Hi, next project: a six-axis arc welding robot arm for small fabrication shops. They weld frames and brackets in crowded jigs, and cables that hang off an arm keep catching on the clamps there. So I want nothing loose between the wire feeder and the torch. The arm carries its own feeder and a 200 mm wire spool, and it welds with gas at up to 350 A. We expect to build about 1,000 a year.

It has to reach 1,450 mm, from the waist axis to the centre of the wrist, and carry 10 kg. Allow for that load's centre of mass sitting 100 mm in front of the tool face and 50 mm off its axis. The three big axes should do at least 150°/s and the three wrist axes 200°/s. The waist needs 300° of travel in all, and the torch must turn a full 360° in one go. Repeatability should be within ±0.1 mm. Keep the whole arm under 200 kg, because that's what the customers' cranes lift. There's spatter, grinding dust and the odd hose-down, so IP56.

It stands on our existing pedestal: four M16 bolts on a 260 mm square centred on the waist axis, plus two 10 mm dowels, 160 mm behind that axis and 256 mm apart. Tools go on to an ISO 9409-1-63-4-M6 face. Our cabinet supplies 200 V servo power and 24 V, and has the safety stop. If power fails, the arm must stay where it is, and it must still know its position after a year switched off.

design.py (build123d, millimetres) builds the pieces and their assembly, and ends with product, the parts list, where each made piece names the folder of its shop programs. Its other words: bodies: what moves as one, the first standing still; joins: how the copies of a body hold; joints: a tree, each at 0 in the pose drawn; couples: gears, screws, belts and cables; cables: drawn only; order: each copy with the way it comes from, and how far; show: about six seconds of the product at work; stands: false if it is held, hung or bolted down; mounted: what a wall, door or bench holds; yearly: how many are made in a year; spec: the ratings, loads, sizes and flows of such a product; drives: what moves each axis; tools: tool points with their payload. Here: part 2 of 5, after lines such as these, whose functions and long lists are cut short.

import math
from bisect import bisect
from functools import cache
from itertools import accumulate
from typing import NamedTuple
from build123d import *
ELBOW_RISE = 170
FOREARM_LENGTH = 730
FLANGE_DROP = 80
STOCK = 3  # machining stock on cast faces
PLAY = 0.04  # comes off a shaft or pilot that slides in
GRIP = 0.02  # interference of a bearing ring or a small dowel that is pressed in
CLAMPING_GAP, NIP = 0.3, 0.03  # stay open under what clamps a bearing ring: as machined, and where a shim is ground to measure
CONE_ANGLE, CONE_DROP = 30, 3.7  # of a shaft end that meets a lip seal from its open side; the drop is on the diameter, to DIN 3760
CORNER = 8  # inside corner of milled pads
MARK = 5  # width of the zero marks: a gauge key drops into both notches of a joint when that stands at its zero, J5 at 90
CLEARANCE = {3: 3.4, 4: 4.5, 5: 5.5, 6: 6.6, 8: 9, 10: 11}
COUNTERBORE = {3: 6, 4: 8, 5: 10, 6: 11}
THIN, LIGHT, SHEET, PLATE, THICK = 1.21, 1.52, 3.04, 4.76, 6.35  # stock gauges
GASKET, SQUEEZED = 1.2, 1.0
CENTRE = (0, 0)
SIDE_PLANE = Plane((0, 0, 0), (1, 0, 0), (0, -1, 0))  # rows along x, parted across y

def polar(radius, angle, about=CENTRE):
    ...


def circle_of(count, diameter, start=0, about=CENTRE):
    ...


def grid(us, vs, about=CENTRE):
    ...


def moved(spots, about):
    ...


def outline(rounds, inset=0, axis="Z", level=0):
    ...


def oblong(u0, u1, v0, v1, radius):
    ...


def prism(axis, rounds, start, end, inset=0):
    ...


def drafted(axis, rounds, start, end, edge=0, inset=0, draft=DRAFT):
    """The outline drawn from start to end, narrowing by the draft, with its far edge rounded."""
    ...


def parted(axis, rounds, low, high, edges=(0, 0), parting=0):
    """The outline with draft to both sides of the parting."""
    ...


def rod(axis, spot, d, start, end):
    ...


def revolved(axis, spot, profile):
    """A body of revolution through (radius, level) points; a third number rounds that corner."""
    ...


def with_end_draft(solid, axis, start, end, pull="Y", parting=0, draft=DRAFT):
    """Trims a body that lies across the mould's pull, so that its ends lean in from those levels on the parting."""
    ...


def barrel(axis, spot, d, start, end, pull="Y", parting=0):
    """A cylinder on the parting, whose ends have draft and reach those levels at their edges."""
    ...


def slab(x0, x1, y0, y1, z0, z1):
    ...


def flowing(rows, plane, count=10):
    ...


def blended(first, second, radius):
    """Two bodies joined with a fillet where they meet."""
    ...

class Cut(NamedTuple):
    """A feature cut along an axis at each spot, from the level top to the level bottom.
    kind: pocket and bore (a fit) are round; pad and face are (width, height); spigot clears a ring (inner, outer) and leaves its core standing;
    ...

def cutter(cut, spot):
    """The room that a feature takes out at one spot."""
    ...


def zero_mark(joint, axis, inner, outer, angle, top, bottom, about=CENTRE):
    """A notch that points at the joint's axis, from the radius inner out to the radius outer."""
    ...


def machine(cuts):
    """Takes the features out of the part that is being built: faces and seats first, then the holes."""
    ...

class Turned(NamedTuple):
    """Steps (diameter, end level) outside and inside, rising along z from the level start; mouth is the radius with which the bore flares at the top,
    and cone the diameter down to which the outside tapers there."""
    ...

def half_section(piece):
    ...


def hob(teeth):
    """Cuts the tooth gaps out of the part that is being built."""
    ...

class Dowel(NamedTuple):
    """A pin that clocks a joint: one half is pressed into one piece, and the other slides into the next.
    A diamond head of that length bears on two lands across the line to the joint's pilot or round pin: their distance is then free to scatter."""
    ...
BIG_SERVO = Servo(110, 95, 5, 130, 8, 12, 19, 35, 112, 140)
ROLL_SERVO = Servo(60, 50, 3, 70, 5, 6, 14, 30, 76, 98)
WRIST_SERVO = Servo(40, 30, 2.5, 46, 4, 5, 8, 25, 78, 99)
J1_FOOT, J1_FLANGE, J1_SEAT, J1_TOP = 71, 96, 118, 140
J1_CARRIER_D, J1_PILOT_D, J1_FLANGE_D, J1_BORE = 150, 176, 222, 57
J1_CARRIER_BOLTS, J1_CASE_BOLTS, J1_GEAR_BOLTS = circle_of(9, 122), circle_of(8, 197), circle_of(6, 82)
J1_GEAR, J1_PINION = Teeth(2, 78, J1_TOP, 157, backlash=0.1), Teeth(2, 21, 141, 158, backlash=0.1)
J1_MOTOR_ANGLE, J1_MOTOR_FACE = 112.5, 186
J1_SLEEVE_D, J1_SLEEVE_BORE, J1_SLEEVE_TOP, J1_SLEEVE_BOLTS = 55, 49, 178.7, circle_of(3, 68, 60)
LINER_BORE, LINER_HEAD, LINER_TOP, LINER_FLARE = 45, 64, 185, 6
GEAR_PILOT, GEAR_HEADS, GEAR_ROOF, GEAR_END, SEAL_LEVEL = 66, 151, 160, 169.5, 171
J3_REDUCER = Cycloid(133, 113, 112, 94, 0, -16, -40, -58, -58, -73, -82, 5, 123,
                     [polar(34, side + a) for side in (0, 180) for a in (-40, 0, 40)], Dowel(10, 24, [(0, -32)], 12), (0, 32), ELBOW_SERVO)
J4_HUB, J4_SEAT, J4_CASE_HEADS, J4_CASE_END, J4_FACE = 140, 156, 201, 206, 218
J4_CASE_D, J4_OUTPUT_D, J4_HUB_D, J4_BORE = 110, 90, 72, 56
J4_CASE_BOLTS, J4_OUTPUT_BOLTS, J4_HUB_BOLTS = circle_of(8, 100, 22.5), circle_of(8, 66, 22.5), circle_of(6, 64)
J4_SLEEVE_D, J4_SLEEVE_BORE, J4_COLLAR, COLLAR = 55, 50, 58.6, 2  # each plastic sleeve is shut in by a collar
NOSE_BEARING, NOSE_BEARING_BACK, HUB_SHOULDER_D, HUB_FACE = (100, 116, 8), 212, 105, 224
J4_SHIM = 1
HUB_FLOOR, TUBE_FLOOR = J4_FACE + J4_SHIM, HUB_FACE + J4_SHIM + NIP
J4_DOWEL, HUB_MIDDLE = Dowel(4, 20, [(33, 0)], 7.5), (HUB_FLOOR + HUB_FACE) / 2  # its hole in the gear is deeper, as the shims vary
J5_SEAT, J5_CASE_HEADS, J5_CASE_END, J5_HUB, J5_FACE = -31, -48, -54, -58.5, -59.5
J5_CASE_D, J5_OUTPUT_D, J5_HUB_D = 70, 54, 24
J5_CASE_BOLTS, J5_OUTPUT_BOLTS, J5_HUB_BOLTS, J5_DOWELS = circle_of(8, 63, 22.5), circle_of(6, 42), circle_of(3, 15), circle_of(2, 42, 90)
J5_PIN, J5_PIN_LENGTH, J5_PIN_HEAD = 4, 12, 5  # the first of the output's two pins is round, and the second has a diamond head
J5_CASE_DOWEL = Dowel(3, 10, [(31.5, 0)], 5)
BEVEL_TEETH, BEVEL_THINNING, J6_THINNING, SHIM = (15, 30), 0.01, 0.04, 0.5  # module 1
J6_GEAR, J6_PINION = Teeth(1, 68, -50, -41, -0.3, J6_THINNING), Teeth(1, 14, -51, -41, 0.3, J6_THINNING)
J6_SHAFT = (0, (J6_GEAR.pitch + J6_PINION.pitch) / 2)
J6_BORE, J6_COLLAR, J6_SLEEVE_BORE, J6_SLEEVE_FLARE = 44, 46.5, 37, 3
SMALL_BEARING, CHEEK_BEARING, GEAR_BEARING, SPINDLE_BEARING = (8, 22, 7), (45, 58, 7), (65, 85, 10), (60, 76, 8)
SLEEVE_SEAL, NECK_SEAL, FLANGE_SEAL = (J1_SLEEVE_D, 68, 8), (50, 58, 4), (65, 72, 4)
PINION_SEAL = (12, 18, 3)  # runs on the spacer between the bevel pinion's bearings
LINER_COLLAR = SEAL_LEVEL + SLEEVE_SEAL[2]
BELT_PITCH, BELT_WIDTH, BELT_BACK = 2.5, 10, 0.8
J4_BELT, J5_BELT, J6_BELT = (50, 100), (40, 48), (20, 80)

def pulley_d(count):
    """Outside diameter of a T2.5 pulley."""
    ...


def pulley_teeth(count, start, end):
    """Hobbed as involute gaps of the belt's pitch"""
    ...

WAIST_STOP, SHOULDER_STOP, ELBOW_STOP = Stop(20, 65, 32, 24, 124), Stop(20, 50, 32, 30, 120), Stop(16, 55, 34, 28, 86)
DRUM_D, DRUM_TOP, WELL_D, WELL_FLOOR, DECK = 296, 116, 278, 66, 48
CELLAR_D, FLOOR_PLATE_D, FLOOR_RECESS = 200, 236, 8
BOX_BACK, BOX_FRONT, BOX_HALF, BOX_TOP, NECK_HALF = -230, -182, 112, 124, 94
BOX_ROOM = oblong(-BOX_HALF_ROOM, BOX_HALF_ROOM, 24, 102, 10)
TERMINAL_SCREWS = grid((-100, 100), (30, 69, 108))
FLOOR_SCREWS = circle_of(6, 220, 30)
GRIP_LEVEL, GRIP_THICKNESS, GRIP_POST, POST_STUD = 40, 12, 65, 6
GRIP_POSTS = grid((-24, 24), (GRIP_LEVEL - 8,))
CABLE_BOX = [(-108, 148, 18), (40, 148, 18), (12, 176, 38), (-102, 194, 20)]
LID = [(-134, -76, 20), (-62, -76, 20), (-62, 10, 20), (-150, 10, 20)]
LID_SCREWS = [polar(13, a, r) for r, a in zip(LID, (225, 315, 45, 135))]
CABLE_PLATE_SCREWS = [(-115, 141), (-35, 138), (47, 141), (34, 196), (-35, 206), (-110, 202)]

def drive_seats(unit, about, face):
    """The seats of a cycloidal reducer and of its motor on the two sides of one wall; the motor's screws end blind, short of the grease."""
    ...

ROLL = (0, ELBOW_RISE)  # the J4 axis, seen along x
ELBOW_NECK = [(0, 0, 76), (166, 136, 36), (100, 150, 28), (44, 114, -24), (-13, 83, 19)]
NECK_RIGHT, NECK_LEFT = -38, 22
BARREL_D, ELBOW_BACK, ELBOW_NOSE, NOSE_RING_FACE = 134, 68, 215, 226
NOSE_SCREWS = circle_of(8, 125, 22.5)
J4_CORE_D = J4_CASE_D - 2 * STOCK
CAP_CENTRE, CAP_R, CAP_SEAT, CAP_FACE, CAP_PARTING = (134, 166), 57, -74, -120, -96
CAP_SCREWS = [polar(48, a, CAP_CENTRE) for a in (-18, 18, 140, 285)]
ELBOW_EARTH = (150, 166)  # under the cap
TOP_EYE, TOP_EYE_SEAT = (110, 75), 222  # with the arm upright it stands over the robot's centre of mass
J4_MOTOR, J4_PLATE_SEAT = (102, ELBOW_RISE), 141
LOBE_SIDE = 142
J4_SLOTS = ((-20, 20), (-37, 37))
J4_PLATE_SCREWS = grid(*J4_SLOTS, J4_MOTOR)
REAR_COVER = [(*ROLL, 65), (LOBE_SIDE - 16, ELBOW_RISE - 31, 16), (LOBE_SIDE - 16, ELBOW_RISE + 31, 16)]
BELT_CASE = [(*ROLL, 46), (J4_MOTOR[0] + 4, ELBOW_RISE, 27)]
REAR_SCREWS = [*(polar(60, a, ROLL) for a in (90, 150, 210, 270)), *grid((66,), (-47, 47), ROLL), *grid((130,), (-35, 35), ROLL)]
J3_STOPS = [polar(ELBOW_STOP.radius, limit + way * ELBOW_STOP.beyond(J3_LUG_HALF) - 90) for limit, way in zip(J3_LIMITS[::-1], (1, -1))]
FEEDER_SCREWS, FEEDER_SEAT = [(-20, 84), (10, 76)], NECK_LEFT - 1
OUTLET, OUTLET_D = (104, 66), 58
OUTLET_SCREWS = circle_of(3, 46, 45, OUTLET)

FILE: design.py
ELBOW_CUTS = [
    Cut("pocket", "seat of the J3 flange", "Y", [CENTRE], 146, J3_REDUCER.seat - STOCK - 1, J3_REDUCER.seat),
    Cut("pocket", "seats of the J3 stops", "Y", J3_STOPS, ELBOW_STOP.sleeve + 2, NECK_RIGHT - 1, NECK_RIGHT + 1),
    ELBOW_STOP.seat("J3 stop pins", "Y", J3_STOPS, NECK_RIGHT + 1, 1),
    zero_mark("J3", "Y", 68, 79, 180, J3_REDUCER.seat, J3_REDUCER.seat + 9),
    Cut("pocket", "seat of the cap", "Y", [CAP_CENTRE], 2 * CAP_R + 6, CAP_SEAT - STOCK - 1, CAP_SEAT),
    Cut("tap", "cap screws", "Y", CAP_SCREWS, 4, CAP_SEAT, CAP_SEAT + 9, True),
    Cut("tap", "earth screw", "Y", [ELBOW_EARTH], 6, CAP_SEAT, CAP_SEAT + 8, True),
    Cut("pocket", "face of the J3 motor", "Y", [CENTRE], 110, NECK_LEFT + 1, J3_REDUCER.motor_face),
    *drive_seats(J3_REDUCER, CENTRE, 0),
    Cut("pad", "seat of the feeder bracket", "Y", [(-22, 85)], (92, 46), NECK_LEFT + 1, FEEDER_SEAT),
    Cut("tap", "feeder bracket screws", "Y", FEEDER_SCREWS, 6, FEEDER_SEAT, FEEDER_SEAT - 14, True),
    Cut("pocket", "seat of the outlet plate", "Y", [OUTLET], OUTLET_D + 2, NECK_LEFT + 3, FEEDER_SEAT),
    Cut("tap", "outlet plate screws", "Y", OUTLET_SCREWS, 4, FEEDER_SEAT, NECK_LEFT - 11),
    Cut("pocket", "nose", "X", [ROLL], BARREL_D + 16, ELBOW_NOSE + STOCK + 3, ELBOW_NOSE, cored=80),
    Cut("bore", "pilot of the nose bearing", "X", [ROLL], NOSE_BEARING[1], ELBOW_NOSE, NOSE_BEARING_BACK, cored=J4_CORE_D - 4),
    Cut("bore", "seat of the J4 gear", "X", [ROLL], J4_CASE_D, NOSE_BEARING_BACK, J4_SEAT, cored=J4_CORE_D - 4),
    Cut("tap", "nose ring screws", "X", moved(NOSE_SCREWS, ROLL), 4, ELBOW_NOSE, ELBOW_NOSE - 11, True),
    Cut("tap", "J4 case screws", "X", moved(J4_CASE_BOLTS, ROLL), 4, J4_SEAT, J4_SEAT - 11.5, True),
    Cut("pad", "seat of the J4 motor plate", "X", [(J4_MOTOR[0] + 5, ELBOW_RISE)], (78, 100), J4_PLATE_SEAT + STOCK + 2, J4_PLATE_SEAT),
    Cut("pocket", "way for the J4 motor's pulley", "X", [J4_MOTOR], 52, J4_PLATE_SEAT - 8, J4_PLATE_SEAT + 0.5),
    Cut("tap", "J4 motor plate screws", "X", J4_PLATE_SCREWS, 5, J4_PLATE_SEAT, J4_PLATE_SEAT - 12, True),
    Cut("face", "rear face", "X", [(38, ELBOW_RISE + 4)], (226, 143), ELBOW_BACK - STOCK - 3, ELBOW_BACK),
    Cut("tap", "rear cover screws", "X", REAR_SCREWS, 4, ELBOW_BACK, ELBOW_BACK + 9, True),
    Cut("pocket", "seat of the eye bolt", "Z", [TOP_EYE], 28, TOP_EYE_SEAT + 8, TOP_EYE_SEAT),
    Cut("tap", "eye bolt", "Z", [TOP_EYE], 10, TOP_EYE_SEAT, TOP_EYE_SEAT - 21),
]


@cache
def elbow_skin():
    with BuildPart() as skin:
        add(parted("Y", ELBOW_NECK, NECK_RIGHT, NECK_LEFT, (7, 7)))
        add(drafted("Y", [(0, 0, 69)], NECK_RIGHT + 8, J3_REDUCER.seat - STOCK))
        add(blended(barrel("X", ROLL, BARREL_D, ELBOW_BACK - STOCK, ELBOW_NOSE + STOCK), drafted("Y", [(*CAP_CENTRE, CAP_R + 2)], -4, CAP_SEAT - STOCK), 10))
        add(prism("X", REAR_COVER, 50, 160) & drafted("Y", oblong(ELBOW_BACK - STOCK - 2, J4_PLATE_SEAT + STOCK + 1, 90, 250, 4), 0, LOBE_SIDE + 1, draft=1))
        add([drafted("Y", [(0, 0, J3_REDUCER.pilot_d / 2 - STOCK)], J3_REDUCER.seat - STOCK - 1, J3_REDUCER.floor - STOCK, 5), drafted("Y", [(0, 0, 52)], NECK_LEFT + 1, STOCK, 5)], mode=Mode.SUBTRACT)
    return skin.part


@cache
def elbow_room():
    """The belt room, the cored seat of the J4 gear, the window to the cap and the cable way down the neck"""
    with BuildPart() as room:
        add(revolved("X", ROLL, [(0, 55), (54, 55), (54, 138, 6), (44, 138), (44, J4_SEAT + STOCK), (J4_CORE_D / 2, J4_SEAT + STOCK), (J4_CORE_D / 2, 225), (0, 225)]))
        add(prism("X", BELT_CASE, 55, J4_PLATE_SEAT - 7))
        add(prism("Y", [(112, 164, 22)], CAP_SEAT - STOCK - 1, -30))
        add(prism("Y", [(*OUTLET, 29), (132, 92, 17), (108, 126, 24), (76, 76, 14)], NECK_RIGHT + 9, NECK_LEFT - 11))
        add(rod("Y", OUTLET, 32, 0, NECK_LEFT + 1))
    return room.part


def make_elbow_housing():
    with BuildPart() as elbow:
        add(elbow_skin())
        add(elbow_room(), mode=Mode.SUBTRACT)
        machine(ELBOW_CUTS)
    return elbow.part


SPOUT_ANGLE, SPOUT_LENGTH, SPOUT_BORE, SPOUT_THROAT, CAP_WALL = 228, 80, 34, 27, 4
SPOUT = [(12, -46, 46, -21, 21, 3), (40, -40, 40, -21, 21, 2.8), (66, -28, 28, -21, 21, 2.3), (SPOUT_LENGTH + STOCK + 1, -23, 23, -21, 21, 2)]
ALONG_SPOUT = Pos(CAP_CENTRE[0], CAP_PARTING, CAP_CENTRE[1]) * Rot(0, -SPOUT_ANGLE, 0)  # x runs from the centre out of the spout
SPOUT_FACE = Cut("face", "end of the spout", "X", [CENTRE], (56, 56), SPOUT_LENGTH + STOCK + 1, SPOUT_LENGTH)
SPOUT_THREAD = Cut("tap", "conduit elbow", "X", [CENTRE], 32, SPOUT_LENGTH, SPOUT_LENGTH - 12)
CAP_SCREW_SEAT = CAP_SEAT - 17.5
CAP_CUTS = [
    Cut("face", "joint face", "Y", [CAP_CENTRE], (128, 128), CAP_SEAT + STOCK + 1, CAP_SEAT),
    Cut("pocket", "screw recesses", "Y", CAP_SCREWS, 9, CAP_FACE - 1, CAP_SCREW_SEAT),
    Cut("hole", "screws", "Y", CAP_SCREWS, CLEARANCE[4], CAP_SCREW_SEAT, CAP_SEAT),
]


@cache
def cap_skin():
    dome = parted("Y", [(*CAP_CENTRE, CAP_R)], CAP_FACE, CAP_SEAT + STOCK, (17, 0), CAP_PARTING)
    return dome.fuse(ALONG_SPOUT * with_end_draft(flowing(SPOUT, SIDE_PLANE, 6), "X", 0, SPOUT_LENGTH + STOCK))


@cache
def cap_room():
    with BuildPart() as room:
        add(drafted("Y", [(*CAP_CENTRE, CAP_R - CAP_WALL - 1)], CAP_SEAT + STOCK + 1, CAP_FACE + CAP_WALL, 12))
        add([prism("Y", [(*spot, 8)], CAP_FACE, CAP_SEAT + 10) for spot in CAP_SCREWS], mode=Mode.SUBTRACT)
        add([ALONG_SPOUT * rod("X", CENTRE, d, 30, end) for d, end in ((SPOUT_BORE, SPOUT_THREAD.bottom), (SPOUT_THROAT, SPOUT_FACE.top))])
    return room.part


def make_elbow_cap():
    with BuildPart() as cap:
        add(cap_skin())
        add(cap_room(), mode=Mode.SUBTRACT)
        machine(CAP_CUTS)
        add([ALONG_SPOUT * cutter(cut, CENTRE) for cut in (SPOUT_FACE, SPOUT_THREAD)], mode=Mode.SUBTRACT)
    return cap.part


# ================================================================ forearm
TUBE_BACK, TUBE_COLLAR, TUBE_WEB, TUBE_NECK, TUBE_END = NOSE_BEARING_BACK + NOSE_BEARING[2], NOSE_RING_FACE + 1, 234, 338, 350
TUBE_D, TUBE_BORE, TUBE_SIDE, TUBE_FLANGE_D, FORK_PILOT = 88, 77, 46, 122, 82
TUBE_COLLAR_D, FORK_BOLTS, FORK_DOWEL = 113, circle_of(4, 106, 45), Dowel(6, 16, [(0, -52)])
NAME_PLATE = oblong(244, 326, -22, 22, 3)
NAME_SCREWS = grid((249, 321), (-17, 17))
TUBE_CUTS = [
    Cut("face", "rear face", "X", [CENTRE], (144, 144), TUBE_BACK - STOCK - 3, TUBE_BACK),
    Cut("spigot", "skirt that clamps the nose bearing", "X", [CENTRE], (HUB_SHOULDER_D, 140), TUBE_BACK, TUBE_COLLAR),
    Cut("bore", "pilot of the J4 hub", "X", [CENTRE], NOSE_BEARING[0], TUBE_BACK, TUBE_FLOOR, cored=44),
    Cut("pocket", "recess for the sleeve's collar", "X", [CENTRE], J4_COLLAR, TUBE_FLOOR, TUBE_FLOOR + COLLAR, cored=44),
    Cut("bore", "seat of the sleeve", "X", [CENTRE], J4_SLEEVE_D, TUBE_FLOOR + COLLAR, TUBE_WEB + 4, cored=44),
    zero_mark("J4", "X", HUB_SHOULDER_D / 2 + 0.5, 60, 90, TUBE_COLLAR, TUBE_COLLAR + 4),
    Cut("undercut", "seat of the output screws", "X", [CENTRE], TUBE_BORE - 1, TUBE_WEB, TUBE_WEB + 6),
    Cut("hole", "output screws", "X", J4_OUTPUT_BOLTS, CLEARANCE[5], TUBE_FLOOR, TUBE_WEB + 1),
    J4_DOWEL.hole("J4 dowel", "X", HUB_MIDDLE, 1)._replace(top=TUBE_FLOOR),
    Cut("face", "front face", "X", [CENTRE], (144, 144), TUBE_END + STOCK + 3, TUBE_END),
    Cut("bore", "pilot of the fork", "X", [CENTRE], FORK_PILOT, TUBE_END, TUBE_END - 5, cored=72),
    Cut("undercut", "seats of the fork screws", "X", circle_of(4, 141, 45), 50, TUBE_NECK, TUBE_NECK - 6),
    Cut("hole", "fork screws", "X", FORK_BOLTS, CLEARANCE[8], TUBE_END, TUBE_NECK - 1),
    FORK_DOWEL.hole("fork dowel", "X", TUBE_END, -1),
    Cut("tap", "name plate screws", "Y", NAME_SCREWS, 3, -TUBE_SIDE, -TUBE_SIDE + 6, True),
]


@cache
def tube_skin():
    flange = TUBE_FLANGE_D / 2
    with BuildPart() as skin:
        spool = revolved("X", CENTRE, [(0, TUBE_BACK - 8), (TUBE_COLLAR_D / 2, TUBE_BACK - 8), (TUBE_COLLAR_D / 2, TUBE_WEB + 1, 3), (TUBE_D / 2, TUBE_WEB + 6, 5), (TUBE_D / 2, TUBE_NECK - 3, 5),
                                       (flange, TUBE_NECK - 2), (flange, TUBE_END + 8), (0, TUBE_END + 8)])
        add(with_end_draft(spool, "X", TUBE_BACK - STOCK - 1.5, TUBE_END + STOCK + 1.5))
        add(parted("Y", oblong(TUBE_COLLAR, TUBE_NECK + 4, -26, 26, 4), -TUBE_SIDE, TUBE_SIDE, (2, 2)))
        add(parted("Y", oblong(TUBE_COLLAR, TUBE_NECK + 4, -54, 54, 4), -14, 14, (3, 3)))
    return skin.part


@cache
def tube_room():
    return revolved("X", CENTRE, [(0, 200), (23, 200), (23, TUBE_WEB + 2), (TUBE_BORE / 2, TUBE_WEB + 2), (TUBE_BORE / 2, 365), (0, 365)])


def make_forearm_tube():
    with BuildPart() as tube:
        add(tube_skin())
        add(tube_room(), mode=Mode.SUBTRACT)
        machine(TUBE_CUTS)
    return tube.part


BEND = (FOREARM_LENGTH, 0)  # the J5 axis, seen along y
FORK_SIDE = [(420, 6, 38), (540, -206, -200), (*BEND, 46), (520, -114, 200), (422, 42, 44)]
CHEEK_FACE, CHEEK_INSIDE, BEAM_INSIDE, BELT_ROOM_FLOOR = 68, 61, 44, 56
# x, lower z, upper z, right y, left y, fullness
FORK_ROOT = [(TUBE_END + 4, -59, 59, -59, 59, 2), (380, -61, 63, -61, 61, 2.4), (408, -58, 70, -63, 63, 3), (440, -42, 70, -62, 62, 3.4), (476, -10, 64, -56, 56, 3.4)]
BELT_ROOM = [(422, 8, 28), (540, -206, -212), (588, 28, 25), (520, -60, 134), (424, 42, 32)]
J6_MOTOR, J5_MOTOR = (458, 49), (521, 49)
MOTOR_WINDOW, ROOF_UNDERSIDE, ROOF_END = (456, 524, -32, 32), 22, 562  # the wrist motors are plugged in through it
GUARD_BACK, GUARD_FRONT, GUARD_HALF = 421, 560, 42
GUARD_SCREWS = grid((430, 550), (-26, 26))
MOTOR_PLATE, MOTOR_SLOTS = oblong(-38, 38, -21, 21, 8), grid((-30, 30), (-11, 11))
COVER_SEAT, COVER_SCREW_SEAT, COVER_FACE, COVER_WALL = CHEEK_FACE + SQUEEZED, 73.5, 89, 3.5  # 3 of room is left between the cored inside and all that turns
FORK_WAY, FORK_WAY_D, FORK_GROMMET = (0, -2), 60, (362, 376)  # the cable bore
BELT_PLANE = 70.5  # inner edge of the wrist belts
BELT_RELIEFS, BELT_RELIEF_D = [BEND, (702, 6.5)], 68  # milled into the left cover's bosses


def round_the_side(direction_from):
    """Where a ray (x, z, angle) leaves the line of the cover screws."""
    x, z, angle = direction_from
    ray = Edge.make_line((x, z), polar(120, angle, (x, z)))
    hit = outline(FORK_SIDE, 6).closest_points(ray)[0]
    return (round(hit.X, 1), round(hit.Y, 1))


COVER_SCREWS = [round_the_side(ray) for ray in [(436, 20, 270), (522, 20, 270), (618, 20, 270), (698, 20, 270), (*BEND, -10), (698, 20, 90), (618, 20, 90), (522, 20, 90), (436, 20, 90), (420, 24, 180)]]
FORK_CUTS = [
    *(cut for side, motor in ((-1, J5_MOTOR), (1, J6_MOTOR)) for cut in (
        Cut("face", "cover face", "Y", [(580, 22)], (420, 150), side * (CHEEK_FACE + STOCK + 1), side * CHEEK_FACE),
        Cut("pad", "seat of the motor plate", "Y", [motor], (82, 44), side * CHEEK_FACE, side * BELT_ROOM_FLOOR),
        Cut("tap", "motor plate screws", "Y", moved(MOTOR_SLOTS, motor), 4, side * BELT_ROOM_FLOOR, side * (BELT_ROOM_FLOOR - 8), True),
        Cut("tap", "cover screws", "Y", COVER_SCREWS[:2] + COVER_SCREWS[7:], 4, side * CHEEK_FACE, side * (CHEEK_FACE - 9), True),
        Cut("tap", "cover screws in the beam", "Y", [COVER_SCREWS[2], COVER_SCREWS[6]], 4, side * CHEEK_FACE, side * (CHEEK_FACE - 9), True),
        Cut("tap", "cover screws in the cheek", "Y", COVER_SCREWS[3:6], 4, side * CHEEK_FACE, side * (CHEEK_INSIDE - 1)))),
    Cut("pocket", "way for the J5 pulley's hub", "Y", [BEND], J5_HUB_D + 2, -CHEEK_FACE, J5_FACE + STOCK),
    Cut("pocket", "recesses of the J5 output screws", "Y", moved(J5_OUTPUT_BOLTS, BEND), COUNTERBORE[4], -CHEEK_FACE, -CHEEK_FACE + 4),
    Cut("hole", "J5 output screws", "Y", moved(J5_OUTPUT_BOLTS, BEND), CLEARANCE[4], -CHEEK_FACE + 4, J5_FACE + STOCK),
    Cut("dowel", "J5 dowels", "Y", moved(J5_DOWELS, BEND), J5_PIN - GRIP, -CHEEK_FACE, J5_FACE + STOCK),
    Cut("bore", "seat of the cheek bearing", "Y", [BEND], CHEEK_BEARING[1], CHEEK_FACE, CHEEK_INSIDE - 1),
    Cut("pad", "seat of the J5 output", "X", [(J5_FACE + 9, 0)], (18, 80), FOREARM_LENGTH + 30, FOREARM_LENGTH - 30),
    Cut("recess", "J5 zero mark", "X", [(CHEEK_INSIDE - 3, 0), (CHEEK_FACE - 4, 0)], MARK, FOREARM_LENGTH + 48, FOREARM_LENGTH + 43),
    Cut("pad", "seat of the channel guard", "Z", [((GUARD_BACK + GUARD_FRONT) / 2, 0)], (GUARD_FRONT - GUARD_BACK + 2 * CORNER, 2 * GUARD_HALF), ROOF_UNDERSIDE - STOCK, ROOF_UNDERSIDE),
    Cut("tap", "guard screws", "Z", GUARD_SCREWS, 4, ROOF_UNDERSIDE, ROOF_UNDERSIDE + 10, True),
    Cut("pocket", "end of the pilot", "X", [CENTRE], TUBE_FLANGE_D + 6, TUBE_END - 10, TUBE_END - 4, cored=56),
    Cut("spigot", "pilot for the tube", "X", [CENTRE], (FORK_PILOT - PLAY, TUBE_FLANGE_D + 6), TUBE_END - 4, TUBE_END),
    Cut("tap", "fork screws", "X", FORK_BOLTS, 8, TUBE_END, TUBE_END + 19, True),
    FORK_DOWEL.hole("fork dowel", "X", TUBE_END, 1, True),
]


@cache
def fork_skin():
    with BuildPart() as skin:
        add(drafted("Y", FORK_SIDE, 0, CHEEK_FACE + STOCK, inset=-1.2, draft=1))
        mirror(about=Plane.XZ)
        add(flowing(FORK_ROOT, SIDE_PLANE, 7))
        add(barrel("X", CENTRE, TUBE_FLANGE_D, TUBE_END - 6, TUBE_END + 9))
        add([drafted("Y", BELT_ROOM, side * (CHEEK_FACE + STOCK + 1), side * (BELT_ROOM_FLOOR + 1.5), 3) for side in (-1, 1)], mode=Mode.SUBTRACT)
    return skin.part


@cache
def fork_room():
    """The channel between the beams, the cable bore and the tunnels of the two motors."""
    plan = [(408, -14, 30), (612, -BEAM_INSIDE - 20, -20), (652, -CHEEK_INSIDE + 12, 12), (790, -CHEEK_INSIDE + 4, 4),
            (790, CHEEK_INSIDE - 4, 4), (652, CHEEK_INSIDE - 12, 12), (612, BEAM_INSIDE + 20, -20), (408, 14, 30)]
    roof = [(360, ROOF_UNDERSIDE - 2), (ROOF_END, ROOF_UNDERSIDE - 2), (ROOF_END + 4, 73), (612, 62), (612, 100), (360, 100)]
    with BuildPart() as room:
        add(prism("Z", plan, -80, 95))
        add(Solid.extrude(Face(Wire.make_polygon([(x, -80, z) for x, z in roof])), (0, 160, 0)), mode=Mode.SUBTRACT)
        add(drafted("Y", [(*BEND, J5_OUTPUT_D / 2 + 1)], -CHEEK_INSIDE - 1, J5_FACE + STOCK - 0.5), mode=Mode.SUBTRACT)
        add(rod("X", FORK_WAY, FORK_WAY_D, TUBE_END - 12, 400))
        add([prism("Y", oblong(x - 23, x + 23, z - 22, z + 22, 4), -BELT_ROOM_FLOOR - 3, BELT_ROOM_FLOOR + 3) for x, z in (J6_MOTOR, J5_MOTOR)])
        add(prism("Y", oblong(*MOTOR_WINDOW[:2], 10, 66, 6), *MOTOR_WINDOW[2:]))
    return room.part


def make_fork():
    with BuildPart() as fork:
        add(fork_skin())
        add(fork_room(), mode=Mode.SUBTRACT)
        machine(FORK_CUTS)
    return fork.part


def cover_cuts(side):
    return [
        Cut("face", "joint face", "Y", [(580, 22)], (420, 150), side * (COVER_SEAT - STOCK), side * COVER_SEAT),
        *([Cut("pocket", "room for the J6 belt between the bosses", "Y", BELT_RELIEFS, BELT_RELIEF_D, COVER_SEAT, BELT_PLANE + BELT_WIDTH + 2)] if side > 0 else []),
        Cut("pocket", "screw recesses", "Y", COVER_SCREWS, COUNTERBORE[4], side * (COVER_FACE + 1), side * COVER_SCREW_SEAT),
        Cut("hole", "screws", "Y", COVER_SCREWS, CLEARANCE[4], side * COVER_SCREW_SEAT, side * COVER_SEAT),
    ]


@cache
def cover_skin(side):
    return drafted("Y", FORK_SIDE, side * (COVER_SEAT - 2), side * COVER_FACE, 8)


@cache
def cover_room(side):
    room = drafted("Y", FORK_SIDE, side * (COVER_SEAT - 3), side * (COVER_FACE - COVER_WALL), 4, inset=COVER_WALL + 0.5)
    return room.cut(*(drafted("Y", [(*spot, 6.5)], side * COVER_FACE, side * (COVER_SEAT - 4), draft=2) for spot in COVER_SCREWS))


def make_right_cover():
    with BuildPart() as cover:
        add(cover_skin(-1))
        add(cover_room(-1), mode=Mode.SUBTRACT)
        machine(cover_cuts(-1))
    return cover.part


def make_left_cover():
    with BuildPart() as cover:
        add(cover_skin(1))
        add(cover_room(1), mode=Mode.SUBTRACT)
        machine(cover_cuts(1))
    return cover.part


# ================================================================ wrist
WRIST_D, WRIST_TOP, WRIST_FACE, WRIST_CAP_END = 110, -24, -57, -66
EAR_R, EAR_INSIDE, EAR_FACE = 40, 21, 58.5
EAR_BOSS_D, EAR_BOSS_FACE = 32, EAR_INSIDE - 2  # inside the left ear, over the bevel gears
TRUNNION_PILOT, TRUNNION_BOLTS = 26, [polar(18, a) for a in (-20, 20, 160, 200)]
WRIST_CAP_BOLTS, FLANGE_BOLTS, FLANGE_DOWEL = circle_of(6, 94), circle_of(8, 52, 22.5), Dowel(3, 10, [(-26.5, 0)], 5)
TOOL_RIM, TOOL_RECESS, TOOL_BOLTS, TOOL_DOWEL = 80, 40, circle_of(4, 63, 45), polar(31.5, 0)  # ISO 9409-1-63-4-M6: 80 h8, 40 H7
UPPER_BEARING, SPINDLE_ROOF, LOWER_BEARING, BEARING_TOP, EAR_PLUG = -25, -32, -40, -52, 36
# Sealed bearings part the spur gears' room from the bevels'. Each room has a grease inlet in front and an outlet behind
WRIST_PORTS = [Cut("tap", f"grease {name}", "X", [spot], 6, side * outside, side * inside)
               for name, side in (("inlet", 1), ("outlet", -1)) for spot, outside, inside in (((side * 9, -46), WRIST_D / 2, 33), ((J6_SHAFT[1], side * 6), EAR_R, 14))]
WRIST_CUTS = [
    Cut("face", "lower face", "Z", [CENTRE], (124, 140), WRIST_FACE - STOCK - 2, WRIST_FACE),
    Cut("bore", "pilot of the spindle bearing", "Z", [CENTRE], SPINDLE_BEARING[1], WRIST_FACE, BEARING_TOP),
    Cut("pocket", "gear room and shoulder of the spindle bearing", "Z", [CENTRE], 71, BEARING_TOP, LOWER_BEARING),
    Cut("bore", "seat of the neck seal", "Z", [CENTRE], NECK_SEAL[1], LOWER_BEARING, LOWER_BEARING + NECK_SEAL[2]),
    Cut("pocket", "room for the spindle's neck", "Z", [CENTRE], NECK_SEAL[0] + 2, LOWER_BEARING + NECK_SEAL[2], SPINDLE_ROOF),
    Cut("pocket", "way for the cable sleeve", "Z", [CENTRE], J6_BORE + 0.6, SPINDLE_ROOF, WRIST_TOP + 1),
    Cut("bore", "pinion room and seat of the lower shaft bearing", "Z", [J6_SHAFT], SMALL_BEARING[1], WRIST_FACE, LOWER_BEARING + SMALL_BEARING[2]),
    Cut("hole", "way for the pinion shaft", "Z", [J6_SHAFT], SMALL_BEARING[1] - 4, LOWER_BEARING + SMALL_BEARING[2], UPPER_BEARING + 1),
    Cut("tap", "bearing cap screws", "Z", WRIST_CAP_BOLTS, 4, WRIST_FACE, WRIST_FACE + 10, True),
    Cut("pocket", "top of the left ear", "Z", [J6_SHAFT], 44, EAR_R + 1, EAR_PLUG),
    Cut("bore", "bevel gear room", "Z", [J6_SHAFT], 32, EAR_PLUG, UPPER_BEARING + SMALL_BEARING[2]),
    Cut("bore", "seat of the upper shaft bearing", "Z", [J6_SHAFT], SMALL_BEARING[1], UPPER_BEARING + SMALL_BEARING[2], UPPER_BEARING),
    Cut("face", "right ear", "Y", [(0, -8)], (104, 116), -EAR_FACE - STOCK - 2, -EAR_FACE),
    Cut("bore", "seat of the J5 gear", "Y", [CENTRE], J5_CASE_D, -EAR_FACE, J5_SEAT),
    Cut("tap", "J5 case screws in the ear", "Y", [s for s in J5_CASE_BOLTS if s[1] > WRIST_TOP], 3, J5_SEAT, -EAR_INSIDE + 1),
    Cut("tap", "J5 case screws in the drum", "Y", [s for s in J5_CASE_BOLTS if s[1] < WRIST_TOP], 3, J5_SEAT, J5_SEAT + 9, True),
    J5_CASE_DOWEL.hole("J5 case dowel", "Y", J5_SEAT, 1, True),
    Cut("face", "left ear", "Y", [(0, -8)], (104, 116), EAR_FACE + STOCK + 2, EAR_FACE + 0.5),
    Cut("bore", "pilot of the trunnion", "Y", [CENTRE], TRUNNION_PILOT, EAR_FACE + 0.5, 49),
    Cut("tap", "trunnion screws", "Y", TRUNNION_BOLTS, 3, EAR_FACE + 0.5, 49, True),
    zero_mark("J5", "Y", EAR_R - 5, EAR_R + 2, 0, EAR_FACE + 0.5, EAR_FACE - 5),
]


@cache
def wrist_casting():
    with BuildPart() as wrist:
        add(with_end_draft(revolved("Z", CENTRE, [(0, WRIST_FACE - 8), (WRIST_D / 2, WRIST_FACE - 8), (WRIST_D / 2, WRIST_TOP - 2, 2), (0, WRIST_TOP)]), "Z", WRIST_FACE - STOCK - 0.5, 0, "X"))
        for side in (-1, 1):
            add(with_end_draft(rod("Y", CENTRE, 2 * EAR_R, side * 15, side * 70), "Y", *sorted((side * EAR_INSIDE, side * (EAR_FACE + STOCK))), "X"))
            add(parted("X", oblong(*sorted((side * (EAR_INSIDE + 3), side * (EAR_FACE - 2))), WRIST_FACE + 2, -10, 4), -27, 27, (3, 3)))
        add(barrel("Y", CENTRE, EAR_BOSS_D, EAR_BOSS_FACE, EAR_INSIDE + 3, "X"))
    return wrist.part


def make_wrist_housing():
    with BuildPart() as wrist:
        add(wrist_casting())
        machine(WRIST_CUTS + WRIST_PORTS)
    return wrist.part


# ================================================================ turned pieces, all about z
SLEEVE_FLANGE_D, SLEEVE_SEAT, SLEEVE_FOOT = 78, DECK - SQUEEZED, DECK - SQUEEZED - 3
J1_SLEEVE = Turned(SLEEVE_FOOT, [(SLEEVE_FLANGE_D, SLEEVE_SEAT), (J1_SLEEVE_D - PLAY, J1_SLEEVE_TOP)], [(J1_SLEEVE_BORE, J1_SLEEVE_TOP)], cone=J1_SLEEVE_D - CONE_DROP)
# The liner goes round with the turret and its cables, so that they rub on no standing edge
J1_LINER = Turned(DECK, [(J1_SLEEVE_BORE - 0.4, LINER_COLLAR), (SLEEVE_SEAL[1] - 0.3, LINER_COLLAR + COLLAR), (LINER_HEAD - 0.1, LINER_TOP)], [(LINER_BORE, LINER_TOP)], LINER_FLARE)
J1_SLEEVE_CUTS = [Cut("hole", "screws", "Z", J1_SLEEVE_BOLTS, CLEARANCE[4], SLEEVE_FOOT, SLEEVE_SEAT)]
CENTRE_GEAR = Turned(J1_TOP, [(J1_GEAR.tip, J1_GEAR.end), (70, GEAR_ROOF), (GEAR_BEARING[0] + GRIP, GEAR_END)], [(GEAR_PILOT, J1_TOP + 3.5), (J1_BORE, GEAR_END)])
CENTRE_GEAR_CUTS = [Cut("pocket", "screw recesses", "Z", J1_GEAR_BOLTS, COUNTERBORE[5], J1_GEAR.end, GEAR_HEADS), Cut("hole", "screws", "Z", J1_GEAR_BOLTS, CLEARANCE[5], GEAR_HEADS, J1_TOP)]
PINION_STEP = 150.5

WAIST_PINION = Turned(J1_PINION.start, [(J1_PINION.tip, J1_PINION.end), (32, J1_MOTOR_FACE - 6)], [(26, PINION_STEP), (BIG_SERVO.shaft, J1_MOTOR_FACE - 6)])
KEYS = {19: (6, 2.5), 14: (5, 2), 8: (3, 1.2)}  # DIN 6885: width, height above the shaft
ROLL_SLEEVE = Turned(116, [(J4_BORE - 2.4, TUBE_FLOOR), (J4_COLLAR - 0.3, TUBE_FLOOR + COLLAR - 0.1), (J4_SLEEVE_D - 0.1, TUBE_WEB)], [(J4_SLEEVE_BORE, TUBE_WEB)])
ROLL_HUB = Turned(NOSE_BEARING_BACK - 4, [(HUB_SHOULDER_D, NOSE_BEARING_BACK), (NOSE_BEARING[0] - 0.02, HUB_FACE)], [(J4_OUTPUT_D, HUB_FLOOR), (J4_BORE, HUB_FACE)])
ROLL_HUB_CUTS = [Cut("hole", "output screws", "Z", J4_OUTPUT_BOLTS, CLEARANCE[5], HUB_FACE, HUB_FLOOR), Cut("dowel", "J4 dowel", "Z", J4_DOWEL.spots, J4_DOWEL.d - GRIP, HUB_FACE, HUB_FLOOR)]
NOSE_RING = Turned(ELBOW_NOSE + CLAMPING_GAP, [(BARREL_D, NOSE_RING_FACE)], [(NOSE_BEARING[1], TUBE_BACK), (111, NOSE_RING_FACE)])
NOSE_RING_CUTS = [Cut("hole", "screws", "Z", NOSE_SCREWS, CLEARANCE[4], NOSE_RING_FACE, NOSE_RING.start), zero_mark("J4", "Z", 51, BARREL_D / 2 + 2, 90, NOSE_RING_FACE, NOSE_RING_FACE - 3)]
J4_PULLEY_BACK = 122
ROLL_PULLEY = Turned(J4_PULLEY_BACK, [(pulley_d(J4_BELT[1]), J4_HUB + 2)], [(J4_BORE + 1, J4_HUB), (J4_HUB_D, J4_HUB + 2)])
ROLL_PULLEY_TEETH = pulley_teeth(J4_BELT[1], J4_PULLEY_BACK, J4_HUB + 2)
ROLL_PULLEY_CUTS = [Cut("hole", "screws", "Z", J4_HUB_BOLTS, CLEARANCE[3], J4_PULLEY_BACK, J4_HUB)]
PULLEY_INSIDE, PULLEY_HEADS, PULLEY_OUTSIDE = BELT_PLANE - 0.5, 77.5, BELT_PLANE + BELT_WIDTH + 0.5
BEND_PULLEY = Turned(-J5_HUB - 2, [(8 - PLAY, -J5_HUB), (J5_HUB_D - 1, PULLEY_INSIDE), (pulley_d(J5_BELT[1]), PULLEY_OUTSIDE)])
BEND_PULLEY_TEETH = pulley_teeth(J5_BELT[1], PULLEY_INSIDE, PULLEY_OUTSIDE)
BEND_PULLEY_CUTS = [Cut("pocket", "screw recesses", "Z", J5_HUB_BOLTS, COUNTERBORE[3], PULLEY_OUTSIDE, PULLEY_HEADS), Cut("hole", "screws", "Z", J5_HUB_BOLTS, CLEARANCE[3], PULLEY_HEADS, -J5_HUB)]
INPUT_BEARINGS = (58, 69)
TRUNNION_HEADS, TRUNNION_FLANGE, TRUNNION_END = 66, 69.2, INPUT_BEARINGS[1] + SMALL_BEARING[2]
DRIVE_SQUARE, SQUARE_PLAY, PULLEY_WEB, SQUARE_END = 5.5, 0.1, TRUNNION_END + SHIM, 80
TWIST_PULLEY = Turned(PULLEY_INSIDE, [(pulley_d(J6_BELT[1]), PULLEY_OUTSIDE)], [(30, PULLEY_WEB), (DRIVE_SQUARE + 0.2, SQUARE_END), (11, PULLEY_OUTSIDE)])
TWIST_PULLEY_TEETH = pulley_teeth(J6_BELT[1], PULLEY_INSIDE, PULLEY_OUTSIDE)
TRUNNION = Turned(57.4, [(TRUNNION_PILOT - PLAY / 2, EAR_FACE + 0.5), (CHEEK_BEARING[0] + GRIP, CHEEK_FACE), (49, TRUNNION_FLANGE), (28, TRUNNION_END)],
                  [(SMALL_BEARING[1], INPUT_BEARINGS[0] + SMALL_BEARING[2]), (PINION_SEAL[1], INPUT_BEARINGS[1]), (SMALL_BEARING[1], TRUNNION_END)])
TRUNNION_CUTS = [Cut("pocket", "screw recesses", "Z", TRUNNION_BOLTS, COUNTERBORE[3], TRUNNION_FLANGE, TRUNNION_HEADS), Cut("hole", "screws", "Z", TRUNNION_BOLTS, CLEARANCE[3], TRUNNION_HEADS, EAR_FACE + 0.5)]
BEVEL_SEAT, BEVEL_TOP, SHAFT_FLAT = UPPER_BEARING + SMALL_BEARING[2] + SHIM, -7.5, 3.3
PINION_SHAFT = Turned(J6_PINION.start, [(J6_PINION.tip, J6_PINION.end), (11.6, LOWER_BEARING), (SMALL_BEARING[0], BEVEL_TOP - 0.3)])
PINION_SHAFT_CUTS = [Cut("pad", "flat for the bevel gear", "Z", [(SHAFT_FLAT + 9, 0)], (18, 32), BEVEL_TOP, BEVEL_SEAT), Cut("tap", "end screw", "Z", [CENTRE], 3, BEVEL_TOP - 0.3, BEVEL_TOP - 8.5, True)]
SPINDLE_END, SPINDLE_TOP, BEARING_FOOT = -57, -33, BEARING_TOP - SPINDLE_BEARING[2]
FLANGE_HEADS, BEARING_CAP_HEADS, TOOL_HEADS, HOLDER_HEADS = -71, -61.8, -84, -85.5  # where screws bear
SPINDLE = Turned(SPINDLE_END, [(SPINDLE_BEARING[0], BEARING_TOP), (64, J6_GEAR.start), (J6_GEAR.tip, J6_GEAR.end), (NECK_SEAL[0], SPINDLE_TOP)], [(J6_BORE, SPINDLE_TOP)], cone=NECK_SEAL[0] - CONE_DROP)
SPINDLE_CUTS = [Cut("tap", "flange screws", "Z", FLANGE_BOLTS, 3, SPINDLE_END, SPINDLE_END + 7, True), FLANGE_DOWEL.hole("flange dowel", "Z", SPINDLE_END, 1, True)]
RECESS_END, FLANGE_BACK = 7 - FLANGE_DROP, SPINDLE_END - CLAMPING_GAP
TOOL_FLANGE = Turned(-FLANGE_DROP, [(TOOL_RIM - 0.02, WRIST_CAP_END - 1), (FLANGE_SEAL[0], BEARING_FOOT), (SPINDLE_BEARING[0] - 0.02, FLANGE_BACK)],
                     [(TOOL_RECESS, RECESS_END), (J6_BORE, SPINDLE_END - COLLAR), (J6_COLLAR, FLANGE_BACK)])
# The sleeve turns with the torch cable, and its flared mouth stands proud of the housing
TWIST_SLEEVE = Turned(RECESS_END + 0.3, [(J6_BORE - 0.3, SPINDLE_END - COLLAR + 0.1), (J6_COLLAR - 0.3, SPINDLE_END), (J6_BORE - 0.1, WRIST_TOP + 0.5)], [(J6_SLEEVE_BORE, WRIST_TOP + 0.5)], J6_SLEEVE_FLARE)
TOOL_FLANGE_CUTS = [
    Cut("pocket", "screw recesses", "Z", FLANGE_BOLTS, COUNTERBORE[3], -FLANGE_DROP, FLANGE_HEADS),
    Cut("hole", "screws", "Z", FLANGE_BOLTS, CLEARANCE[3], FLANGE_HEADS, FLANGE_BACK),
    Cut("tap", "tool screws, ISO 9409-1", "Z", TOOL_BOLTS, 6, -FLANGE_DROP, -FLANGE_DROP + 8, True),
    Cut("dowel", "tool dowel, ISO 9409-1", "Z", [TOOL_DOWEL], 6, -FLANGE_DROP, -FLANGE_DROP + 8, True),
    zero_mark("J6", "Z", TOOL_RIM / 2 - 3, TOOL_RIM / 2 + 2, 270, -FLANGE_DROP, WRIST_CAP_END - 0.5),
    FLANGE_DOWEL.hole("flange dowel", "Z", FLANGE_BACK, -1),
]
BEARING_CAP_TOP = WRIST_FACE - SQUEEZED  # the cap stops on the bearing's outer ring, which sets the squeeze of its gasket
BEARING_CAP = Turned(WRIST_CAP_END, [(WRIST_D - 3, WRIST_CAP_END + 5), (WRIST_D, BEARING_CAP_TOP)], [(FLANGE_SEAL[1], BEARING_FOOT), (SPINDLE_BEARING[1], BEARING_CAP_TOP)])
BEARING_CAP_CUTS = [
    Cut("pocket", "screw recesses", "Z", WRIST_CAP_BOLTS, COUNTERBORE[4], WRIST_CAP_END, BEARING_CAP_HEADS),
    Cut("hole", "screws", "Z", WRIST_CAP_BOLTS, CLEARANCE[4], BEARING_CAP_HEADS, BEARING_CAP_TOP),
    zero_mark("J6", "Z", TOOL_RIM / 2, WRIST_D / 2 + 1, 270, WRIST_CAP_END, WRIST_CAP_END + 3),
]
RING_END, POST_SCREWS = -90, [(-32.5, 0), *grid((-24.5,), (-9.5, 9.5))]
POST_PINS, POST_ROUND, POST_DIAMOND = (-33, 0), Dowel(4, 12, [(0, -10)]), Dowel(4, 12, [(0, 10)], 6)  # the holder's two pins, and the spot between them
POST_DOWELS = POST_DIAMOND._replace(spots=moved(POST_ROUND.spots + POST_DIAMOND.spots, POST_PINS))
TORCH_RING = Turned(RING_END, [(TOOL_RIM, -FLANGE_DROP), (TOOL_RECESS - 0.02, RECESS_END - 2)], [(34, RECESS_END - 2)])
TORCH_RING_CUTS = [
    Cut("pocket", "recesses of the tool screws", "Z", TOOL_BOLTS, COUNTERBORE[6], RING_END, TOOL_HEADS),
    Cut("hole", "tool screws", "Z", TOOL_BOLTS, CLEARANCE[6], TOOL_HEADS, -FLANGE_DROP),
    Cut("dowel", "tool dowel", "Z", [TOOL_DOWEL], 6 - GRIP, RING_END, -FLANGE_DROP),
    POST_DOWELS.hole("holder dowels", "Z", RING_END, 1),
    Cut("pocket", "recesses of the holder screws", "Z", POST_SCREWS, COUNTERBORE[5], -FLANGE_DROP, HOLDER_HEADS),
    Cut("hole", "holder screws", "Z", POST_SCREWS, CLEARANCE[5], HOLDER_HEADS, RING_END),
]


def make_j1_sleeve():
    with BuildPart() as sleeve:
        revolve(half_section(J1_SLEEVE), Axis.Z)
        machine(J1_SLEEVE_CUTS)
    return sleeve.part


def make_j1_liner():
    with BuildPart() as liner:
        revolve(half_section(J1_LINER), Axis.Z)
    return liner.part


def make_centre_gear():
    with BuildPart() as gear:
        revolve(half_section(CENTRE_GEAR), Axis.Z)
        machine(CENTRE_GEAR_CUTS)
        hob(J1_GEAR)
    return gear.part


def keyway(shaft, start, end):
    width, height = KEYS[shaft]
    return slab(0, shaft / 2 + height + 0.3, -width / 2, width / 2, start, end)


def make_j1_pinion():
    with BuildPart() as pinion:
        revolve(half_section(WAIST_PINION), Axis.Z)
        hob(J1_PINION)
        add(keyway(BIG_SERVO.shaft, J1_PINION.start, J1_MOTOR_FACE), mode=Mode.SUBTRACT)
    return pinion.part


def make_j4_sleeve():
    with BuildPart() as sleeve:
        revolve(half_section(ROLL_SLEEVE), Axis.Z)
    return sleeve.part


def make_j4_hub():
    with BuildPart() as hub:
        revolve(half_section(ROLL_HUB), Axis.Z)
        machine(ROLL_HUB_CUTS)
    return hub.part


def make_nose_ring():
    with BuildPart() as nose:
        revolve(half_section(NOSE_RING), Axis.Z)
        machine(NOSE_RING_CUTS)
    return nose.part


def make_j6_sleeve():
    with BuildPart() as sleeve:
        revolve(half_section(TWIST_SLEEVE), Axis.Z)
    return sleeve.part


def make_j4_pulley():
    with BuildPart() as pulley:
        revolve(half_section(ROLL_PULLEY), Axis.Z)
        machine(ROLL_PULLEY_CUTS)
        hob(ROLL_PULLEY_TEETH)
    return pulley.part


def make_j5_pulley():
    with BuildPart() as pulley:
        revolve(half_section(BEND_PULLEY), Axis.Z)
        machine(BEND_PULLEY_CUTS)
        hob(BEND_PULLEY_TEETH)
    return pulley.part


def make_j6_pulley():
    with BuildPart() as pulley:
        revolve(half_section(TWIST_PULLEY), Axis.Z)
        with BuildSketch(Plane.XY.offset(PULLEY_WEB)):
            Rectangle(DRIVE_SQUARE, DRIVE_SQUARE)
        extrude(amount=SQUARE_END - PULLEY_WEB, mode=Mode.SUBTRACT)
        hob(TWIST_PULLEY_TEETH)
    return pulley.part


def make_trunnion():
    with BuildPart() as trunnion:
        revolve(half_section(TRUNNION), Axis.Z)
        machine(TRUNNION_CUTS)
    return trunnion.part


def make_pinion_shaft():
    with BuildPart() as shaft:
        revolve(half_section(PINION_SHAFT), Axis.Z)
        hob(J6_PINION)
        machine(PINION_SHAFT_CUTS)
    return shaft.part


def make_spindle():
    with BuildPart() as spindle:
        revolve(half_section(SPINDLE), Axis.Z)
        machine(SPINDLE_CUTS)
        hob(J6_GEAR)
    return spindle.part


def make_tool_flange():
    with BuildPart() as flange:
        revolve(half_section(TOOL_FLANGE), Axis.Z)
        machine(TOOL_FLANGE_CUTS)
    return flange.part


def make_bearing_cap():
    with BuildPart() as cap:
        revolve(half_section(BEARING_CAP), Axis.Z)
        machine(BEARING_CAP_CUTS)
    return cap.part


def make_torch_ring():
    with BuildPart() as ring:
        revolve(half_section(TORCH_RING), Axis.Z)
        machine(TORCH_RING_CUTS)
    return ring.part


# ================================================================ torch holder
TORCH_D, CLAMP_TOP, CLAMP_END, CLAMP_GAP, CLAMP_HALF = 28, -124, -150, 0.5, 24
POST_BACK, POST_FRONT, POST_HALF, CLAMP_EARS, CLAMP_HEADS, CLAMP_FRONT = -38, -19, 15, -13, 11, 20
TORCH_KEY, KEY_REACH, KEY_LENGTH = 5, 17, 8  # the torch's collar stops under the clamp, and its key clocks it
CLAMP_SCREWS = grid((-18.5, 18.5), ((CLAMP_TOP + CLAMP_END) / 2,))
HOLDER_CUTS = [
    Cut("pad", "room for the torch cable", "X", [(0, CLAMP_TOP + 25)], (70, 50), 0, POST_FRONT),
    Cut("pad", "ways for the tool screws", "X", grid((-POST_HALF - 11, POST_HALF + 11), ((RING_END + CLAMP_END) / 2,)), (22, 80), POST_BACK, CLAMP_EARS),
    Cut("tap", "clamp screws", "X", CLAMP_SCREWS, 4, -CLAMP_GAP, CLAMP_EARS),
    Cut("bore", "saddle for the torch", "Z", [CENTRE], TORCH_D, CLAMP_END, CLAMP_TOP + 1),
    Cut("recess", "notch for the torch's key", "Z", [(-KEY_REACH, 0), (3 - TORCH_D / 2, 0)], TORCH_KEY, CLAMP_END, CLAMP_END + KEY_LENGTH + 1),
    Cut("tap", "holder screws", "Z", POST_SCREWS, 5, RING_END, RING_END - 14, True),
    POST_DOWELS.hole("holder dowels", "Z", RING_END, -1, True),
]
CLAMP_CUTS = [
    Cut("pocket", "screw recesses", "X", CLAMP_SCREWS, COUNTERBORE[4], CLAMP_FRONT, CLAMP_HEADS),
    Cut("hole", "clamp screws", "X", CLAMP_SCREWS, CLEARANCE[4], CLAMP_HEADS, CLAMP_GAP),
    Cut("bore", "saddle for the torch", "Z", [CENTRE], TORCH_D, CLAMP_END, CLAMP_TOP + 1),
]


def make_torch_holder():
    with BuildPart() as holder:
        add(slab(POST_BACK, -CLAMP_GAP, -CLAMP_HALF, CLAMP_HALF, CLAMP_END, RING_END))
        machine(HOLDER_CUTS)
    return holder.part


def make_torch_clamp():
    with BuildPart() as clamp:
        add(slab(CLAMP_GAP, CLAMP_FRONT, -CLAMP_HALF, CLAMP_HALF, CLAMP_END, CLAMP_TOP))
        machine(CLAMP_CUTS)
    return clamp.part


# ================================================================ plates, gaskets and brackets
class Flat(NamedTuple):
    """A piece of sheet on z = 0: its outline, round holes (spots, diameter), windows and slots as outlines, and tapped holes (spots, size)."""
    rounds: list
    thickness: float
    holes: list = []
    windows: list = []
    tapped: list = []

    @property
    def cuts(self):
        return [Cut("tap", "tapped holes", "Z", spots, size, self.thickness, 0) for spots, size in self.tapped]


def slot(spot, width, travel):
    return [(spot[0] - travel / 2, spot[1], width / 2), (spot[0] + travel / 2, spot[1], width / 2)]


def inset_by(rounds, amount):
    return [(u, v, r - amount) for u, v, r in rounds]


class Socket(NamedTuple):
    """A square-flanged circular socket on its own gasket; its contacts stand in circles (count, diameter) round a middle one."""
    spot: tuple
    flange: float
    pitch: float
    tail: float
    shell: float
    height: float
    contacts: tuple

    @property
    def holes(self):
        return grid(*[(-self.pitch / 2, self.pitch / 2)] * 2)


POWER_SOCKET = Socket((60, 52), 50.8, 39.7, 41.3, 44.4, 23, ((6, 10), (12, 20), (18, 30)))  # MIL-DTL-5015 shell 28; its plug is 50 across
SIGNAL_SOCKET = Socket((0, 44), 36.5, 29.4, 28.6, 31.8, 16, ((8, 8), (14, 15), (18, 22)))  # MIL-DTL-26482 shell 20; its plug is 39 across
SOCKETS, SOCKET_SEAT, SOCKET_TAIL = (POWER_SOCKET, SIGNAL_SOCKET), 4, 18
SOCKET_SCREWS = [s for socket in SOCKETS for s in moved(socket.holes, socket.spot)]
WELD_SOCKET, GAS_PORTS, CELL_PORT, PLATE_EARTH = (-58, 42), grid((12, 36), (92,)), (-30, 83), (-72, 86)
CELL_PLUG, ENCODER_PLUGS = (-22, 10), grid((-22.5, -13.5, -4.5, 4.5, 13.5, 22.5), (-13,))
TERMINAL_OUTLINE = oblong(-107, 107, 20, 118, 8)
TERMINAL_PLATE = Flat(TERMINAL_OUTLINE, PLATE, [(TERMINAL_SCREWS, CLEARANCE[5]), *(([socket.spot], round(socket.tail + 0.5)) for socket in SOCKETS)], [],
                      [(SOCKET_SCREWS, 3), (GRIP_POSTS, 5), ([WELD_SOCKET], 25), (GAS_PORTS, 12), ([CELL_PORT], 32), ([PLATE_EARTH], 6)])
TERMINAL_GASKET = Flat(TERMINAL_OUTLINE, GASKET, [(TERMINAL_SCREWS, CLEARANCE[5])], [inset_by(BOX_ROOM, -1)])
TERMINAL_FACE = BOX_BACK - SQUEEZED - PLATE
GRIP_BACK = TERMINAL_FACE + PLATE + GRIP_POST
FLOOR_PLATE = Flat([(0, 0, FLOOR_PLATE_D / 2)], SHEET, [(FLOOR_SCREWS, CLEARANCE[5])])
FLOOR_GASKET = Flat(FLOOR_PLATE.rounds, GASKET, [(FLOOR_SCREWS, CLEARANCE[5]), ([CENTRE], CELLAR_D + 4)])
SLEEVE_GASKET = Flat([(0, 0, SLEEVE_FLANGE_D / 2)], GASKET, [(J1_SLEEVE_BOLTS, CLEARANCE[4]), ([CENTRE], J1_SLEEVE_D + 1)])
LID_GLANDS = [(-124, 0), (-86, 0)]
TURRET_LID = Flat(LID, PLATE, [(LID_SCREWS, CLEARANCE[5])], [], [(LID_GLANDS, 25)])
LID_GASKET = Flat(LID, GASKET, [(LID_SCREWS, CLEARANCE[5])], [inset_by(LID, 14)])
HARNESS_GLAND, WELD_GLAND = (-88, 180), (-44, 178)
CABLE_PLATE = Flat(CABLE_BOX, PLATE, [(CABLE_PLATE_SCREWS, CLEARANCE[5])], [], [([HARNESS_GLAND], 32), ([WELD_GLAND], 25)])
CABLE_GASKET = Flat(CABLE_BOX, GASKET, [(CABLE_PLATE_SCREWS, CLEARANCE[5])], [inset_by(CABLE_BOX, 15)])
GROMMET_HOLE, LEAD_HOLE, FEEDER_LEADS = 36, 11, grid((-36,), (-16, 0, 16), ROLL)  # two gas hoses and the feeder's lead
ELBOW_COVER = Flat(REAR_COVER, SHEET, [(REAR_SCREWS, CLEARANCE[4]), ([ROLL], GROMMET_HOLE), (FEEDER_LEADS, LEAD_HOLE)])
ELBOW_GASKET = Flat(REAR_COVER, GASKET, [(REAR_SCREWS, CLEARANCE[4])], [[(*ROLL, 54), BELT_CASE[1]]])
ELBOW_COVER_FACE = ELBOW_BACK - SQUEEZED - SHEET
COVER_GASKET = Flat(FORK_SIDE, GASKET, [(COVER_SCREWS, CLEARANCE[4])], [inset_by(FORK_SIDE, 11)])
WRIST_GASKET = Flat([(0, 0, WRIST_D / 2)], GASKET, [(WRIST_CAP_BOLTS, CLEARANCE[4]), ([CENTRE], SPINDLE_BEARING[1] + 1)])
WRIST_LEADS, PLUG_HOLE = [(J6_MOTOR[0] + 38, -20), (J5_MOTOR[0] - 38, 20)], 18  # the motors' plugs pass these holes
WINDOW_SEAL = Flat(oblong(GUARD_BACK, GUARD_FRONT, 3 - GUARD_HALF, GUARD_HALF - 3, 4), GASKET, [(GUARD_SCREWS, CLEARANCE[4])], [oblong(*MOTOR_WINDOW, 2)])
OUTLET_WAYS = ((-4.5, 0), (4.5, 0))
OUTLET_PLATE = Flat([(*OUTLET, OUTLET_D / 2)], PLATE, [(OUTLET_SCREWS, CLEARANCE[4])], [], [([OUTLET], 25)])
J4_PLATE = Flat(oblong(-30, 30, -45, 45, 8), THICK, [([CENTRE], ROLL_SERVO.pilot + 0.3)], [slot(s, CLEARANCE[5], 4) for s in grid(*J4_SLOTS)], [(ROLL_SERVO.bolts(), 5)])
WRIST_PLATE = Flat(MOTOR_PLATE, THICK, [([CENTRE], WRIST_SERVO.pilot + 0.3)], [slot(s, CLEARANCE[4], 4) for s in MOTOR_SLOTS], [(WRIST_SERVO.bolts(), 4)])
ROLL_SHIM = Flat([(0, 0, J4_OUTPUT_D / 2 - 1)], J4_SHIM, [(J4_OUTPUT_BOLTS, CLEARANCE[5]), (J4_DOWEL.spots, CLEARANCE[4]), ([CENTRE], J4_BORE)])
TUBE_PLATE = Flat(NAME_PLATE, THIN, [(NAME_SCREWS, CLEARANCE[3])])


def cut_from_sheet(flat):
    with BuildPart() as plate:
        with BuildSketch():
            add(Face(outline(flat.rounds)))
            for spots, diameter in [*flat.holes, *flat.tapped]:
                with Locations(*spots):
                    Circle(diameter / 2, mode=Mode.SUBTRACT)
            for window in flat.windows:
                add(Face(outline(window)), mode=Mode.SUBTRACT)
        extrude(amount=flat.thickness)
    return plate.part


def make_terminal_plate():
    return cut_from_sheet(TERMINAL_PLATE)


def make_terminal_gasket():
    return cut_from_sheet(TERMINAL_GASKET)


def make_floor_plate():
    return cut_from_sheet(FLOOR_PLATE)


def make_floor_gasket():
    return cut_from_sheet(FLOOR_GASKET)


def make_sleeve_gasket():
    return cut_from_sheet(SLEEVE_GASKET)


def make_turret_lid():
    return cut_from_sheet(TURRET_LID)


def make_lid_gasket():
    return cut_from_sheet(LID_GASKET)


def make_cable_plate():
    return cut_from_sheet(CABLE_PLATE)


def make_cable_gasket():
    return cut_from_sheet(CABLE_GASKET)


def make_elbow_cover():
    return cut_from_sheet(ELBOW_COVER)


def make_elbow_gasket():
    return cut_from_sheet(ELBOW_GASKET)


def make_cover_gasket():
    return cut_from_sheet(COVER_GASKET)


def make_wrist_gasket():
    return cut_from_sheet(WRIST_GASKET)


def make_window_seal():
    return cut_from_sheet(WINDOW_SEAL)
